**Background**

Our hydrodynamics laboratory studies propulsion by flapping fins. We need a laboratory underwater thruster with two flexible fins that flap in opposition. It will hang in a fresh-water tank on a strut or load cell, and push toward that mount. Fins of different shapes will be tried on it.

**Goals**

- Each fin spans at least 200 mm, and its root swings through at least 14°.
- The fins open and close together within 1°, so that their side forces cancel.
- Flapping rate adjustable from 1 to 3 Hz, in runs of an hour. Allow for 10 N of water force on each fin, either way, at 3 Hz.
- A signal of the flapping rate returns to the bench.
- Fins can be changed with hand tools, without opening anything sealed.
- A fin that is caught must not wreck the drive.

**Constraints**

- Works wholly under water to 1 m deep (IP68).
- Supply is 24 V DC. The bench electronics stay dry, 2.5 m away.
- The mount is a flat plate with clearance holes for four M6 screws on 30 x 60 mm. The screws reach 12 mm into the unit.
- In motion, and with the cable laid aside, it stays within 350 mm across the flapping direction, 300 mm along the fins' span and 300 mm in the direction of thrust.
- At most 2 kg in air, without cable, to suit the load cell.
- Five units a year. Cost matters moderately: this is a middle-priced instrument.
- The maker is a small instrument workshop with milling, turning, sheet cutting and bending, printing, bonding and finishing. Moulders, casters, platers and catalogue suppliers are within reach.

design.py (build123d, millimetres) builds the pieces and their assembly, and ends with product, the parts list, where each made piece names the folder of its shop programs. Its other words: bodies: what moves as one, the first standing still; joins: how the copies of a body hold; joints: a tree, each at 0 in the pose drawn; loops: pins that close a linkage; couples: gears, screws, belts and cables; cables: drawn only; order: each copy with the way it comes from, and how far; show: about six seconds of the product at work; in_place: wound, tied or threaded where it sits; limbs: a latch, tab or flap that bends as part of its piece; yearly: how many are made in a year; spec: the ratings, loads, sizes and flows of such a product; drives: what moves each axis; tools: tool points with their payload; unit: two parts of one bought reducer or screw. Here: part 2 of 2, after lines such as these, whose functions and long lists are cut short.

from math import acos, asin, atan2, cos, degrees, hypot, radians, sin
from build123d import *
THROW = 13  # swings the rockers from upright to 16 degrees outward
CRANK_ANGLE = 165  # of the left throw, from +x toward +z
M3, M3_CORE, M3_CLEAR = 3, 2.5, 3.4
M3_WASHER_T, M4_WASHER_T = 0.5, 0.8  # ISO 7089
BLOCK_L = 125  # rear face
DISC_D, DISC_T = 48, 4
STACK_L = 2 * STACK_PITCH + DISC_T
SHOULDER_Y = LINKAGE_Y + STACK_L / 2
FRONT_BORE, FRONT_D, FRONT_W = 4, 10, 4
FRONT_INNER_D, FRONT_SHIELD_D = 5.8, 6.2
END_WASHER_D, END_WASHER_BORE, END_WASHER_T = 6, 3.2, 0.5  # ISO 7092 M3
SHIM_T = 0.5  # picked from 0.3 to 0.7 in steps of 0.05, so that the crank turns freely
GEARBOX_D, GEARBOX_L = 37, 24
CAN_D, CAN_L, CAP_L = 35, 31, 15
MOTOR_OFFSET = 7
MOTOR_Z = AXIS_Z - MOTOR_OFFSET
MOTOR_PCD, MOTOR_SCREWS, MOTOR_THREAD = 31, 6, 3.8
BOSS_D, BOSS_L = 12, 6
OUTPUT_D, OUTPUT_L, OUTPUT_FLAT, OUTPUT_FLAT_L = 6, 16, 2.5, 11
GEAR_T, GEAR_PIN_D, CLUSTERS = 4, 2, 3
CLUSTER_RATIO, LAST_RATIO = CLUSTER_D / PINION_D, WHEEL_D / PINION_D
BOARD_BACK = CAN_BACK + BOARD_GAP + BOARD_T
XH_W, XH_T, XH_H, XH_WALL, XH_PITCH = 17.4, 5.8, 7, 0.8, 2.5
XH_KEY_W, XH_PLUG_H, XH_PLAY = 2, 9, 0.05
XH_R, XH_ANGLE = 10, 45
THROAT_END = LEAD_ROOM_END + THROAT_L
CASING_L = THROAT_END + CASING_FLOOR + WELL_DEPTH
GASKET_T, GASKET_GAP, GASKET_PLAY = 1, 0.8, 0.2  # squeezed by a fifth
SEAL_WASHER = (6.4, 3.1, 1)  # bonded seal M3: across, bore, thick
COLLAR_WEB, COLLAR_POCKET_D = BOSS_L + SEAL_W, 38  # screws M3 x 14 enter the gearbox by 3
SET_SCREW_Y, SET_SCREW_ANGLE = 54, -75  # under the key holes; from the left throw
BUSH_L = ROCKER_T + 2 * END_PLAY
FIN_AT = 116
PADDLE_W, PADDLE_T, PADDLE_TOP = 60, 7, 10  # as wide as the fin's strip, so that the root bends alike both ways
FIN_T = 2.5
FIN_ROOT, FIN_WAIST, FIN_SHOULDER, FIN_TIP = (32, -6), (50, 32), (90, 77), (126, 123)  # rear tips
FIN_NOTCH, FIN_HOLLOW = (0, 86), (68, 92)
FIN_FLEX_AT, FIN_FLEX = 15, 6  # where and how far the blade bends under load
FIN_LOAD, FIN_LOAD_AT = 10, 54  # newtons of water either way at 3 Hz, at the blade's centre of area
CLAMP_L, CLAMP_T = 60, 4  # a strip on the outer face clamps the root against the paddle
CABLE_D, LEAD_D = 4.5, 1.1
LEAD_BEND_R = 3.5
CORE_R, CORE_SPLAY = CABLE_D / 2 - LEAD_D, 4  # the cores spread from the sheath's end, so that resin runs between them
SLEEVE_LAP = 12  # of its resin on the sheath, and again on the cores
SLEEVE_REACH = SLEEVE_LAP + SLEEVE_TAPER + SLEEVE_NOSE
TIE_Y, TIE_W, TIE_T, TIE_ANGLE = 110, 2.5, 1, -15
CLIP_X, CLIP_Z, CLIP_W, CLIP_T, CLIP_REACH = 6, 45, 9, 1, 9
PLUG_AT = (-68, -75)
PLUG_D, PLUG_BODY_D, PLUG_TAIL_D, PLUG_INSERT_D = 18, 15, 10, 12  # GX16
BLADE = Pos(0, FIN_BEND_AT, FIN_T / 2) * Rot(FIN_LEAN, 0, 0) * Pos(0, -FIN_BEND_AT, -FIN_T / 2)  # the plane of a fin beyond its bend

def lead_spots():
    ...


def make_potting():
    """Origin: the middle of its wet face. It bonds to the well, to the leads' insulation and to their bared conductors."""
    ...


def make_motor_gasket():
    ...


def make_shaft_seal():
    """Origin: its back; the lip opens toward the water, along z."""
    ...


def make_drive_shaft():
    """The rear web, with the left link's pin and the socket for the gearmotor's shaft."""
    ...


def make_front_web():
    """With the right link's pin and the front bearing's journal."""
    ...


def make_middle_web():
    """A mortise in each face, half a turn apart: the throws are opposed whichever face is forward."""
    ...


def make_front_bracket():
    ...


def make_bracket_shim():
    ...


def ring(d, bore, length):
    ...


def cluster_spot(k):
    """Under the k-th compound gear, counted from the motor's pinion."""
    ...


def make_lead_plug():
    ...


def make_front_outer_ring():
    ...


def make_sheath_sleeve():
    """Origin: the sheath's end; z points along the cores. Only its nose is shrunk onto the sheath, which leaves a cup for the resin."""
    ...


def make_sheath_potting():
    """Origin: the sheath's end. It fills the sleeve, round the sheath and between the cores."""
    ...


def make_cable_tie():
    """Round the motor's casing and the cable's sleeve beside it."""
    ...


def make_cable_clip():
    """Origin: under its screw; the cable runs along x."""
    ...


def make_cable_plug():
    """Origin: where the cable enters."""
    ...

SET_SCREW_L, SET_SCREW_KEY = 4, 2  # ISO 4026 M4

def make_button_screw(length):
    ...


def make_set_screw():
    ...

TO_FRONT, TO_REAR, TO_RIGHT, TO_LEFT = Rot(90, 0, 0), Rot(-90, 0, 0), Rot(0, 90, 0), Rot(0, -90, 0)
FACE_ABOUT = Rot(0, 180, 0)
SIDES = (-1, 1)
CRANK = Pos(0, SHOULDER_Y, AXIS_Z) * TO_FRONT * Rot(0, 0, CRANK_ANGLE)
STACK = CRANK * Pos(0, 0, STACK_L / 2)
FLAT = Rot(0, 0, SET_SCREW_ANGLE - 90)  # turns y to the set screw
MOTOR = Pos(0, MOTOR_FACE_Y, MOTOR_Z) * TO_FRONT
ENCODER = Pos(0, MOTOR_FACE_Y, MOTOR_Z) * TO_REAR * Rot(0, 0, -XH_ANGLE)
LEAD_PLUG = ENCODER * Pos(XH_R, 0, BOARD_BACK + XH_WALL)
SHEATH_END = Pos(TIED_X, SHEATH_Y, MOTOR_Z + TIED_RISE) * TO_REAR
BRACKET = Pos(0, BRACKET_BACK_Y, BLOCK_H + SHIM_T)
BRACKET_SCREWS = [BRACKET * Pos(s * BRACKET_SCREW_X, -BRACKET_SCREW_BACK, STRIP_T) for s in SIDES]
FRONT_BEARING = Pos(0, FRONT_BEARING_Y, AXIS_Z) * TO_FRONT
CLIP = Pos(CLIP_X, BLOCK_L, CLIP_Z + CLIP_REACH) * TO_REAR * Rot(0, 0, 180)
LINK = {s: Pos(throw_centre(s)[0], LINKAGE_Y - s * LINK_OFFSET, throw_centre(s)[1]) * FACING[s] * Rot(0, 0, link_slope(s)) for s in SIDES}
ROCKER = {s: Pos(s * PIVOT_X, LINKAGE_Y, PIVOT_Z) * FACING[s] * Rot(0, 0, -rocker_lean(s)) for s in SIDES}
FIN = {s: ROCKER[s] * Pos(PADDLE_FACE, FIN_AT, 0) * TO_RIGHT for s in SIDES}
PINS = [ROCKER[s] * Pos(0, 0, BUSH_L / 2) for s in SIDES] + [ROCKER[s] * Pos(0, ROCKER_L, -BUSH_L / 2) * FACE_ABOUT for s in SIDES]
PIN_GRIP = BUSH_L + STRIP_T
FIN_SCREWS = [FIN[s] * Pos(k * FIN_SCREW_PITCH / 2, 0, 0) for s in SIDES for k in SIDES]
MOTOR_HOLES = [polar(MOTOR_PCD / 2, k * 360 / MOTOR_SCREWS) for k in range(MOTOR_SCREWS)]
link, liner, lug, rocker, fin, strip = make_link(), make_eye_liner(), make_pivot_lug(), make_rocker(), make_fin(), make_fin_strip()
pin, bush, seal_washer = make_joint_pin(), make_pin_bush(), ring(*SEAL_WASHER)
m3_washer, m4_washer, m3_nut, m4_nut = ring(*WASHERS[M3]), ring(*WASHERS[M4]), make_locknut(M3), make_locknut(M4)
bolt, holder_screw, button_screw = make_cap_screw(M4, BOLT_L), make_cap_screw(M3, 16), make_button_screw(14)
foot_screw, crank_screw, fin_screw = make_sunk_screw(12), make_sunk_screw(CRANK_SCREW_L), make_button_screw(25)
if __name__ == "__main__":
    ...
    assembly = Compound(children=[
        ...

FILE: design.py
        ENCODER * Pos(0, 0, CASING_L) * make_potting(),  # Potting-1
        MOTOR * Pos(0, 0, GASKET_GAP / 2) * make_motor_gasket(),  # Motor gasket-1
        MOTOR * Pos(0, MOTOR_OFFSET, BOSS_L) * make_shaft_seal(),  # Shaft seal-1
        *[MOTOR * Pos(x, y, COLLAR_WEB) * seal_washer for x, y in MOTOR_HOLES],  # Seal washer
        *[MOTOR * Pos(x, y, COLLAR_WEB + SEAL_WASHER[2]) * button_screw for x, y in MOTOR_HOLES],  # Motor screw
        CRANK * make_drive_shaft(),  # Drive shaft-1
        CRANK * FLAT * Pos(0, OUTPUT_FLAT + SET_SCREW_L, SHOULDER_Y - SET_SCREW_Y) * TO_REAR * make_set_screw(),  # Set screw-1
        STACK * make_middle_web(),  # Middle web-1
        CRANK * Pos(0, 0, STACK_L) * FACE_ABOUT * make_front_web(),  # Front web-1
        *[at * Pos(THROW, 0, DISC_T / 2) * crank_screw for at in (STACK, STACK * FACE_ABOUT)],  # Crank screw
        BRACKET * Pos(0, 0, -SHIM_T) * make_bracket_shim(),  # Bracket shim-1
        BRACKET * make_front_bracket(),  # Front bracket-1
        *[at * m3_washer for at in BRACKET_SCREWS],  # Bracket washer
        *[at * Pos(0, 0, M3_WASHER_T) * button_screw for at in BRACKET_SCREWS],  # Bracket screw
        FRONT_BEARING * make_front_outer_ring(),  # Front outer ring-1
        FRONT_BEARING * ring(FRONT_INNER_D, FRONT_BORE, FRONT_W),  # Front inner ring-1
        FRONT_BEARING * Pos(0, 0, FRONT_W) * ring(END_WASHER_D, END_WASHER_BORE, END_WASHER_T),  # End washer-1
        FRONT_BEARING * Pos(0, 0, FRONT_W + END_WASHER_T) * m3_nut,  # End locknut-1
        *[LINK[s] * link for s in SIDES],  # Link
        *[LINK[s] * liner for s in SIDES],  # Eye liner
        *[ROCKER[s] * rocker for s in SIDES],  # Rocker
        *[at * bush for at in PINS],  # Pin bush
        *[at * pin for at in PINS],  # Joint pin
        *[at * Pos(0, 0, -PIN_GRIP) * FACE_ABOUT * m4_washer for at in PINS],  # Pin washer
        *[at * Pos(0, 0, -PIN_GRIP - M4_WASHER_T) * FACE_ABOUT * m4_nut for at in PINS],  # Pin locknut
        *[FIN[s] * fin for s in SIDES],  # Fin
        *[FIN[s] * Pos(0, 0, FIN_T) * strip for s in SIDES],  # Fin strip
        *[at * Pos(0, 0, FIN_T + CLAMP_T) * m3_washer for at in FIN_SCREWS],  # Fin washer
        *[at * Pos(0, 0, FIN_T + CLAMP_T + M3_WASHER_T) * fin_screw for at in FIN_SCREWS],  # Fin screw
        *[at * Pos(0, 0, -PADDLE_T) * FACE_ABOUT * m3_washer for at in FIN_SCREWS],  # Paddle washer
        *[at * Pos(0, 0, -PADDLE_T - M3_WASHER_T) * FACE_ABOUT * m3_nut for at in FIN_SCREWS],  # Fin locknut
        LEAD_PLUG * make_lead_plug(),  # Lead plug-1
        SHEATH_END * make_sheath_sleeve(),  # Sheath sleeve-1
        SHEATH_END * make_sheath_potting(),  # Sheath potting-1
        Pos(0, TIE_Y, MOTOR_Z) * TO_FRONT * make_cable_tie(),  # Cable tie-1
        CLIP * make_cable_clip(),  # Cable clip-1
        CLIP * Pos(0, 0, 2 * CLIP_T) * make_button_screw(12),  # Clip screw-1
        Pos(*PLUG_AT, PLUG_D / 2) * TO_FRONT * make_cable_plug(),  # Cable plug-1
    ])


def point(place, *local):
    return [round(v, 3) for v in (place * Pos(*local)).position] if local else [round(v, 3) for v in place.position]


def way(place, *local):
    return [round(v, 5) for v in (place * Pos(*local)).position - place.position]


def copies(name, *numbers):
    return [f"{name}-{n}" for n in numbers]


def pin_set(*numbers):
    return [c for name in ("Joint pin", "Pin bush", "Pin washer", "Pin locknut") for c in copies(name, *numbers)]


def fin_set(n):
    return [f"Fin-{n}", f"Fin strip-{n}"] + [c for name in ("Fin washer", "Fin screw", "Paddle washer", "Fin locknut") for c in copies(name, 2 * n - 1, 2 * n)]


def put(names, source, travel):
    return {"put": names, "from": list(source), "travel": travel}


def link_group(n, side):
    """A link with its liner pressed in."""
    return {"group": f"link {n}", "steps": [{"put": [f"Link-{n}"]}, put([f"Eye liner-{n}"], (0, side, 0), 10)]}


def rocker_steps(n, side):
    """A rocker slides in between lug and link, takes each bush and pin from the open side, and then its fin."""
    pins = [(k, way(PINS[k - 1], 0, 0, 1), way(PINS[k - 1], 0, 0, -1)) for k in (n, n + 2)]
    outward, inward, screws = way(FIN[side], 0, 0, 1), way(FIN[side], 0, 0, -1), (2 * n - 1, 2 * n)
    pinned = [step for k, head, nut in pins
              for step in (put([f"Pin bush-{k}"], head, 10), put([f"Joint pin-{k}"], head, 20), put([f"Pin washer-{k}"], nut, 10), put([f"Pin locknut-{k}"], nut, 10))]
    return [put([f"Rocker-{n}"], way(ROCKER[side], 1, 0, 0), 30), *pinned,
            put([f"Fin-{n}"], outward, 20), put([f"Fin strip-{n}"], outward, 20),
            put(copies("Fin washer", *screws), outward, 10), put(copies("Fin screw", *screws), outward, 30),
            put(copies("Paddle washer", *screws), inward, 16), put(copies("Fin locknut", *screws), inward, 16)]


FRONT, REAR, LEFT, RIGHT, ABOVE = (0, -1, 0), (0, 1, 0), (-1, 0, 0), (1, 0, 0), (0, 0, 1)
GEARMOTOR = "37D brushed DC motor 24 V 13 W with 40:1 spur gearbox, stainless shaft and 64-count Hall encoder"
GEARS = ("First gear", "Second gear", "Third gear")
GEARMOTOR_PARTS = ["Gearbox-1", "Gearbox output-1", "Gearbox pinion-1", *[f"{name}-1" for name in GEARS], "Motor can-1", "Motor rotor-1", "Encoder board-1", "Encoder magnet-1", "Encoder cap-1"]
BLADES = ("left blade", "right blade")
WHITE = "#f4f5f7 plastic"
FRONT_BEARING_NAME = "flanged ball bearing MF104-2RS 4 x 10 x 4, stainless, sealed"
RESIN = "two-part polyurethane potting resin for submerged cables, Shore A 80"

# It is 3 m long, so that its plug stays dry at the bench box; only the first part is laid out
CLIPPED_Y, LYING_Z = BLOCK_L + CLIP_T + CABLE_D / 2, CABLE_D / 2
CABLE_WAY = [
    (point(SHEATH_END), FRONT), (point(SHEATH_END, 0, 0, -SLEEVE_REACH), FRONT), ((30, 86.5, 103), (0.5, 0, -0.87)),
    ((36.5, 94, 88), (0.16, 0.72, -0.67)), ((39, 107, 78), (0.1, 0.93, -0.35)), ((38, 124, 62), (-0.35, 0.47, -0.8)),
    ((CLIP_X + CLIP_W / 2, CLIPPED_Y, CLIP_Z), LEFT), ((CLIP_X - CLIP_W / 2, CLIPPED_Y, CLIP_Z), LEFT), ((-29, 129, 31), (-0.55, -0.3, -0.8)), ((-34, 107, 7), (0, -0.88, -0.45)),
    ((-34, 80, LYING_Z), (-0.15, -1, 0)), ((-56, 49, LYING_Z), (-0.7, -0.7, 0)), ((-72, 19, LYING_Z), (-0.2, -1, 0)), ((-73, -27, LYING_Z), (0.1, -1, 0)), ((*PLUG_AT, PLUG_D / 2), FRONT),
]
# Six leads from the plug, through the boss, to the sleeve: the crest of each one's loop, the way it runs there, and its colour
LEAD_LOOPS = [
    ((5, 171, 126), (1, 0, 0.1), "#c9b8ac"), ((7, 172, 123), (1, 0, 0), "#d8cfc6"), ((9, 173, 121), (1, 0, 0), "#b9977c"),
    ((10, 171, 119), (1, 0, -0.1), "#a07a5c"), ((13, 173, 117), (1, 0, 0), "#b8a48e"), ((12, 170, 115), (1, 0, -0.2), "#6e6258"),
]
LEAD_TURNS = [(21, 148, 127), (25, 148, 122), (31, 150, 126), (26, 148, 116), (34, 150, 118), (23, 146, 112)]  # where each heads for the sleeve


def lead(k):
    (crest, heading, colour), turn, (_, row) = LEAD_LOOPS[k], LEAD_TURNS[k], lead_spots()[k]
    plug_end, inward = BOARD_BACK + XH_WALL + XH_PLUG_H, way(ENCODER, -1, 0, 0)
    core = SHEATH_END * Rot(0, 0, 60 * (k - 3)) * Pos(CORE_R, 0, 0) * Rot(0, CORE_SPLAY, 0)
    mouth, along = point(core, 0, 0, SLEEVE_LAP), way(core, 0, 0, -1)
    homeward = (0, -1, (mouth[2] - turn[2]) / (turn[1] - mouth[1]))
    route = [(point(ENCODER, XH_R, row, plug_end), REAR),
             *[(point(ENCODER, x, row, plug_end + LEAD_BEND_R), inward) for x in (XH_R - LEAD_BEND_R, LEAD_BEND_R)],
             *[(point(ENCODER, 0, row, depth), REAR) for depth in (THROAT_END, CASING_L)],
             (crest, heading), (turn, homeward), (mouth, along), (point(core), along)]
    return {"d": LEAD_D, "finish": f"{colour} plastic", "through": [["frame", list(at), list(to)] for at, to in route]}


RATED, PEAK = 0.44, 1  # N m at the crank
SHOW_SPEED = 288  # degrees a second
STROKES = [(0, 0), *[(270 - CRANK_ANGLE + 180 * k, FIN_FLEX * (-1) ** k) for k in range(8)], (1440, 0)]

product = {
    "name": "Twin flapping-foil thruster",
    "yearly": 5,
    "pieces": {
        "Left block half": {"folder": "left_half", "material": "acetal (POM)", "finish": WHITE},
        "Right block half": {"folder": "right_half", "material": "acetal (POM)", "finish": WHITE},
        "Motor holder": {"folder": "motor_holder", "material": "acetal (POM)", "finish": WHITE},
        "Drive shaft": {"folder": "drive_shaft", "material": "stainless steel 303", "finish": "stainless steel"},
        "Middle web": {"folder": "middle_web", "material": "stainless steel 303", "finish": "stainless steel"},
        "Front web": {"folder": "front_web", "material": "stainless steel 303", "finish": "stainless steel"},
        "Motor casing": {"folder": "motor_casing", "material": "aluminium 6061-T6", "finish": "#d5d7dd anodised aluminium"},
        "Motor gasket": {"folder": "motor_gasket", "material": "rubber NBR", "finish": "black rubber"},
        "Bracket shim": {"folder": "bracket_shim", "material": "stainless steel 304", "finish": "stainless steel"},
        "Front bracket": {"folder": "front_bracket", "material": "aluminium 5052-H32", "finish": "aluminium"},
        "Pivot lug": {"folder": "pivot_lug", "material": "aluminium 5052-H32", "finish": "aluminium"},
        "Link": {"folder": "link", "material": "aluminium 6061-T6", "finish": "aluminium"},
        "Eye liner": {"folder": "eye_liner", "material": "acetal (POM)", "finish": "black plastic"},
        "Rocker": {"folder": "rocker", "material": "acetal (POM)", "finish": WHITE},
        "Joint pin": {"folder": "joint_pin", "material": "stainless steel 303", "finish": "stainless steel"},
        "Pin bush": {"folder": "pin_bush", "material": "stainless steel 303", "finish": "stainless steel"},
        "Fin": {"folder": "fin", "material": "PP", "finish": "#e2e6f4 plastic"},
        "Fin strip": {"folder": "fin_strip", "material": "acetal (POM)", "finish": "#e2e6f4 plastic"},
        "Gearbox": {"bought": GEARMOTOR, "material": "steel", "finish": "#d5d7dd paint", "grams": 66,
                    "threads": [{"male": False, "d": M3, "pitch": 0.5, "from": [x, y, 0], "to": [x, y, -MOTOR_THREAD]} for x, y in MOTOR_HOLES]},
        "Gearbox output": {"bought": GEARMOTOR, "material": "stainless steel", "finish": "stainless steel", "grams": 16},
        "Gearbox pinion": {"bought": GEARMOTOR, "material": "steel", "finish": "steel", "grams": 0.4},
        **{name: {"bought": GEARMOTOR, "material": "steel", "finish": "steel", "grams": 4} for name in GEARS},
        "Motor can": {"bought": GEARMOTOR, "material": "steel", "finish": "#d5d7dd paint", "grams": 62},
        "Motor rotor": {"bought": GEARMOTOR, "material": "steel", "finish": "copper", "grams": 36},
        "Encoder board": {"bought": GEARMOTOR, "material": "FR4", "finish": "green plastic", "grams": 4},
        "Encoder magnet": {"bought": GEARMOTOR, "material": "ferrite", "finish": "black plastic", "grams": 1},
        "Encoder cap": {"bought": GEARMOTOR, "material": "ABS", "finish": "#cfd0d4 plastic", "grams": 3},
        "Front outer ring": {"bought": FRONT_BEARING_NAME, "material": "stainless steel", "finish": "stainless steel", "grams": 1},
        "Front inner ring": {"bought": FRONT_BEARING_NAME, "material": "stainless steel", "finish": "stainless steel", "grams": 0.4},
        "Shaft seal": {"bought": "rotary shaft lip seal 6 x 12 x 4, NBR, stainless spring", "material": "rubber NBR", "finish": "black rubber", "grams": 0.6},
        "Seal washer": {"bought": "bonded seal washer M3, stainless with NBR lip", "material": "stainless steel", "finish": "stainless steel", "grams": 0.15},
        "Potting": {"bought": f"{RESIN}, 3.1 ml", "material": "polyurethane resin", "finish": "#d5d7dd plastic", "grams": 3.5},
        "Sheath potting": {"bought": f"{RESIN}, 0.5 ml", "material": "polyurethane resin", "finish": "#d5d7dd plastic", "grams": 0.6},
        "Sheath sleeve": {"bought": "PVC heat-shrink sleeve 6.4 x 28", "material": "PVC", "finish": "#8d8d88 plastic", "grams": 0.2},
        "Block dowel": {"bought": "ISO2338 6x24", "finish": "stainless steel"},
        "Holder dowel": {"bought": "ISO2338 3x10", "finish": "stainless steel"},
        "Cross bolt": {"bought": "ISO4762 M4x65", "finish": "stainless steel"},
        "Bolt washer": {"bought": "ISO7089 M4", "finish": "stainless steel"},
        "Bolt locknut": {"bought": "ISO10511 M4", "finish": "stainless steel"},
        "Lug screw": {"bought": "ISO10642 M3x12", "finish": "stainless steel"},
        "Bracket washer": {"bought": "ISO7089 M3", "finish": "stainless steel"},
        "Bracket screw": {"bought": "ISO7380 M3x14", "finish": "stainless steel"},
        "Clip screw": {"bought": "ISO7380 M3x12", "finish": "stainless steel"},
        "Holder washer": {"bought": "ISO7089 M3", "finish": "stainless steel"},
        "Holder screw": {"bought": "ISO4762 M3x16", "finish": "stainless steel"},
        # Motor screws, crank screws and set screw go in with medium thread-locker
        "Motor screw": {"bought": "ISO7380 M3x14", "finish": "stainless steel"},
        "Crank screw": {"bought": "ISO10642 M3x8", "finish": "stainless steel"},
        "Set screw": {"bought": "ISO4026 M4x4", "finish": "stainless steel"},
        "End washer": {"bought": "small washer ISO 7092 M3", "material": "stainless steel", "finish": "stainless steel", "grams": 0.08},
        "End locknut": {"bought": "ISO10511 M3", "finish": "stainless steel"},
        "Pin washer": {"bought": "ISO7089 M4", "finish": "stainless steel"},
        "Pin locknut": {"bought": "ISO10511 M4", "finish": "stainless steel"},
        "Fin washer": {"bought": "ISO7089 M3", "finish": "stainless steel"},
        "Fin screw": {"bought": "ISO7380 M3x25", "finish": "stainless steel"},
        "Paddle washer": {"bought": "ISO7089 M3", "finish": "stainless steel"},
        "Fin locknut": {"bought": "ISO10511 M3", "finish": "stainless steel"},
        "Lead plug": {"bought": "JST XHP-6 keyed plug, 3 A", "material": "PA6", "finish": "#e8e2d4 plastic", "grams": 0.6},
        "Cable tie": {"bought": "cable tie 2.5 x 160", "material": "PA6", "finish": "black plastic", "grams": 0.4},
        "Cable clip": {"bought": "nylon P-clip for 4.5 mm cable", "material": "PA6", "finish": "white plastic", "grams": 0.5},
        "Cable plug": {"bought": "GX16 six-pin keyed cable plug, 5 A", "material": "zinc", "finish": "chrome", "grams": 16},
    },
    "bodies": {
        "frame": ["Left block half-1", "Right block half-1"],
        "crank": ["Drive shaft-1", "Gearbox output-1", "Set screw-1", "Middle web-1", "Front web-1", *copies("Crank screw", 1, 2), "Front inner ring-1", "End washer-1", "End locknut-1"],
        "rotor": ["Motor rotor-1", "Gearbox pinion-1", "Encoder magnet-1"],
        **{f"gear {n}": [f"{name}-1"] for n, name in enumerate(GEARS, 1)},
        "left link": ["Link-1", "Eye liner-1", *pin_set(3)],
        "right link": ["Link-2", "Eye liner-2", *pin_set(4)],
        "left rocker": ["Rocker-1", *fin_set(1)],
        "right rocker": ["Rocker-2", *fin_set(2)],
    },
    "joins": [
        *[[f"Eye liner-{n}", f"Link-{n}", "press"] for n in (1, 2)],
        ["Front outer ring-1", "Front bracket-1", "press"],
        ["Shaft seal-1", "Motor holder-1", "press"],
        ["Motor casing-1", "Gearbox-1", "glue"],  # epoxy all round, 24 long
        ["Potting-1", "Motor casing-1", "glue"],  # the well is masked from the anodising, abraded and primed
        ["Sheath potting-1", "Sheath sleeve-1", "glue"],
        ["Cable tie-1", "Motor casing-1", "tie"],
        ["Cable tie-1", "Sheath sleeve-1", "tie"],
        ["Lead plug-1", "Encoder board-1", "press"],  # its contacts and the socket's friction lock hold it, and it pulls out by hand
    ],
    "joints": [
        {"name": "crank", "type": "hinge", "on": "frame", "moves": "crank", "at": point(STACK), "axis": list(FRONT)},
        {"name": "rotor", "type": "hinge", "on": "frame", "moves": "rotor", "at": point(MOTOR, 0, 0, -GEARBOX_L - CAN_L / 2), "axis": list(FRONT)},
        *[{"name": f"gear {k + 1}", "type": "hinge", "on": "frame", "moves": f"gear {k + 1}", "at": point(MOTOR, *cluster_spot(k)), "axis": list(FRONT)} for k in range(CLUSTERS)],
        {"name": "left crank pin", "type": "hinge", "on": "crank", "moves": "left link", "at": point(LINK[-1]), "axis": list(FRONT)},
        {"name": "right crank pin", "type": "hinge", "on": "crank", "moves": "right link", "at": point(LINK[1]), "axis": list(FRONT)},
        # The pivots have no stops and never turn round: the links swing them from upright to 16 degrees outward
        {"name": "left pivot", "type": "hinge", "on": "frame", "moves": "left rocker", "at": point(PINS[0], 0, 0, -BUSH_L / 2), "axis": list(FRONT)},
        {"name": "right pivot", "type": "hinge", "on": "frame", "moves": "right rocker", "at": point(PINS[1], 0, 0, -BUSH_L / 2), "axis": list(REAR)},
    ],
    "loops": [
        {"between": ["left link", "left rocker"], "at": point(PINS[2], 0, 0, -BUSH_L / 2), "axis": list(FRONT)},
        {"between": ["right link", "right rocker"], "at": point(PINS[3], 0, 0, -BUSH_L / 2), "axis": list(FRONT)},
    ],
    "couples": [
        {"follows": "gear 3", "drive": "crank", "ratio": -LAST_RATIO, "between": ["Third gear-1", "Gearbox output-1"], "unit": True},
        {"follows": "gear 2", "drive": "gear 3", "ratio": -CLUSTER_RATIO, "between": ["Second gear-1", "Third gear-1"], "unit": True},
        {"follows": "gear 1", "drive": "gear 2", "ratio": -CLUSTER_RATIO, "between": ["First gear-1", "Second gear-1"], "unit": True},
        {"follows": "rotor", "drive": "gear 1", "ratio": -CLUSTER_RATIO, "between": ["Gearbox pinion-1", "First gear-1"], "unit": True},
    ],
    "limbs": [{"name": name, "of": f"Fin-{n}", "box": [[-FIN_TIP[0], FIN_FLEX_AT, -FIN_T], point(BLADE, *FIN_TIP, 2 * FIN_T)],
               "at": point(FIN[s] * BLADE, 0, FIN_FLEX_AT, FIN_T / 2), "axis": way(FIN[s], 1, 0, 0), "range": [-FIN_FLEX, FIN_FLEX]} for n, s, name in zip((1, 2), SIDES, BLADES)],
    # Rated is what the winding gives for good, at 190 rpm; peak is the bridge's current limit, which is the gearbox's rating.
    # At 3 Hz the fins ask 0.55 N m at mid-stroke and 0.28 on average, both with friction, which leaves 212 rpm.
    "drives": [{"joint": "crank", "by": ["Motor can-1", "Motor rotor-1"], "rated": RATED, "peak": PEAK, "speed": 1080, "brake": False}],
    "tools": [{"on": f"Fin-{n}", "at": point(FIN[s] * BLADE, *FIN_NOTCH, FIN_T / 2), "payload_kg": 0} for n, s in enumerate(SIDES, 1)],
    # Supply, fuse, stop button, bridge and controller stand in a bench box, which takes the cable plug
    # 24 V rail: isolated 3 A bench supply, 2 A slow fuse for the wiring, latching stop button that breaks the rail, 5 A PWM H-bridge limited to 1.65 A;
    #   plug pins 1 and 2, leads 1 and 2 to the motor (0.1 A idle, 0.7 A rms at 3 Hz, 0.8 A for good)
    # Motor protection: the controller senses the current in the motor's own lead, folds the limit back to 0.8 A when the rms has stayed above that for 2 s, and cuts the bridge
    #   when the encoder stands for 0.2 s; a resettable fuse of 0.75 A in that lead, behind the bridge, backs it up
    # 5 V rail: the controller's regulator, 10 mA; pins 3 and 4, leads 3 and 4 to the encoder board
    # Encoder channels A and B: leads 5 and 6, pins 5 and 6 to the controller's quadrature input, 2560 counts a shaft turn
    # The cable is a submersible one, with polyurethane for both its sheath and its cores' insulation, abraded wherever resin meets it
    # The leads are its own six cores, with no splice from plug to plug; their bared lengths in the boss are drawn at full diameter
    # The cores are 0.34 mm2 (4 A). There is no brake, fan or other sensor, and no cable crosses a joint.
    "cables": [
        {"d": CABLE_D, "finish": "#f0eeee plastic", "through": [["frame", list(at), list(heading)] for at, heading in CABLE_WAY]},
        *[lead(k) for k in range(len(LEAD_LOOPS))],
    ],
    "order": [
        {"put": ["Right block half-1"]},
        put(copies("Block dowel", 1, 2), LEFT, 20),
        put(["Left block half-1"], LEFT, 20),
        put(copies("Bolt washer", 1, 2), LEFT, 15),
        put(copies("Cross bolt", 1, 2), LEFT, 80),
        put(copies("Bolt washer", 3, 4), RIGHT, 25),
        put(copies("Bolt locknut", 1, 2), RIGHT, 25),
        put(["Pivot lug-1"], LEFT, 15),
        put(copies("Lug screw", 1, 2), LEFT, 30),
        put(["Pivot lug-2"], RIGHT, 15),
        put(copies("Lug screw", 3, 4), RIGHT, 30),
        put(copies("Holder dowel", 1, 2), ABOVE, 15),
        put(["Motor holder-1"], ABOVE, 20),
        put(copies("Holder washer", 1, 2), ABOVE, 45),
        put(copies("Holder screw", 1, 2), ABOVE, 60),
        put(["Motor gasket-1"], REAR, 30),
        {"group": "motor", "steps": [{"put": GEARMOTOR_PARTS}, put(["Lead plug-1"], REAR, 20), put(["Motor casing-1"], REAR, 80), {"put": ["Potting-1"], "in_place": "poured"}]},
        put(["@motor"], REAR, 45),
        put(["Shaft seal-1"], FRONT, 30),
        put(copies("Seal washer", *range(1, MOTOR_SCREWS + 1)), FRONT, 30),
        put(copies("Motor screw", *range(1, MOTOR_SCREWS + 1)), FRONT, 35),
        # The crank is built on the bench, its rims in a vee block, and goes on and off with its links as one
        link_group(1, -1),
        link_group(2, 1),
        {"group": "crank", "steps": [{"put": ["Drive shaft-1"]}, put(["Set screw-1"], way(CRANK * FLAT, 0, 1, 0), 10), put(["@link 1"], FRONT, 20), put(["Middle web-1"], FRONT, 20),
                                     put(["Crank screw-1"], FRONT, 20), put(["@link 2"], FRONT, 20), put(["Front web-1"], FRONT, 20), put(["Crank screw-2"], REAR, 35)]},
        # The set screw stays loose until the crank is on the motor's shaft, and is tightened through the top key hole
        put(["@crank"], FRONT, 30),
        {"group": "bracket", "steps": [{"put": ["Front bracket-1"]}, put(["Front outer ring-1", "Front inner ring-1"], REAR, 10)]},
        put(["@bracket"], FRONT, 25),
        put(["End washer-1"], FRONT, 15),
        put(["End locknut-1"], FRONT, 20),
        # The bracket now hangs in line on the journal: the shim fills the gap under it, and the screws hold it where it is
        put(["Bracket shim-1"], FRONT, 20),
        put(copies("Bracket washer", 1, 2), ABOVE, 50),
        put(copies("Bracket screw", 1, 2), ABOVE, 55),
        *rocker_steps(1, -1),
        *rocker_steps(2, 1),
        # The sleeve is slid onto the cable before its cores go through the casing's floor, and is filled mouth up
        {"group": "sheath seal", "steps": [{"put": ["Sheath sleeve-1"]}, {"put": ["Sheath potting-1"], "in_place": "poured"}]},
        put(["@sheath seal"], RIGHT, 15),
        {"put": ["Cable tie-1"], "in_place": "tied"},
        put(["Cable clip-1"], REAR, 15),
        put(["Clip screw-1"], REAR, 20),
        put(["Cable plug-1"], ABOVE, 30),
    ],
    "show": [{"move": {"crank": crank, **dict.fromkeys(BLADES, bend)}, "seconds": (crank - before) / SHOW_SPEED, "steady": True}
             for (before, _), (crank, bend) in zip(STROKES, STROKES[1:])],
    "spec": {
        "grams": 1680,
        "volts": 24,
        "work": [{"drive": "crank", "by": "motor", "out": "left pivot", "travel": 15.8, "newtons": FIN_LOAD * (FIN_AT + FIN_LOAD_AT), "rated": 1000 * RATED}],
        "ip": 68,
        "mates": [["Left block half-1", "M6"], ["Right block half-1", "M6"]],
        "loads": [{"joint": "crank", "newton_metres": 2 * PEAK},  # a sudden jam, with the rotor's inertia
                  *[{"on": f"Fin-{n}", "newtons": FIN_LOAD, "way": way(FIN[s] * BLADE, 0, 0, push), "at": point(FIN[s] * BLADE, 0, FIN_LOAD_AT, FIN_T / 2)}
                    for n, s in enumerate(SIDES, 1) for push in (-1, 1)]],
    },
}
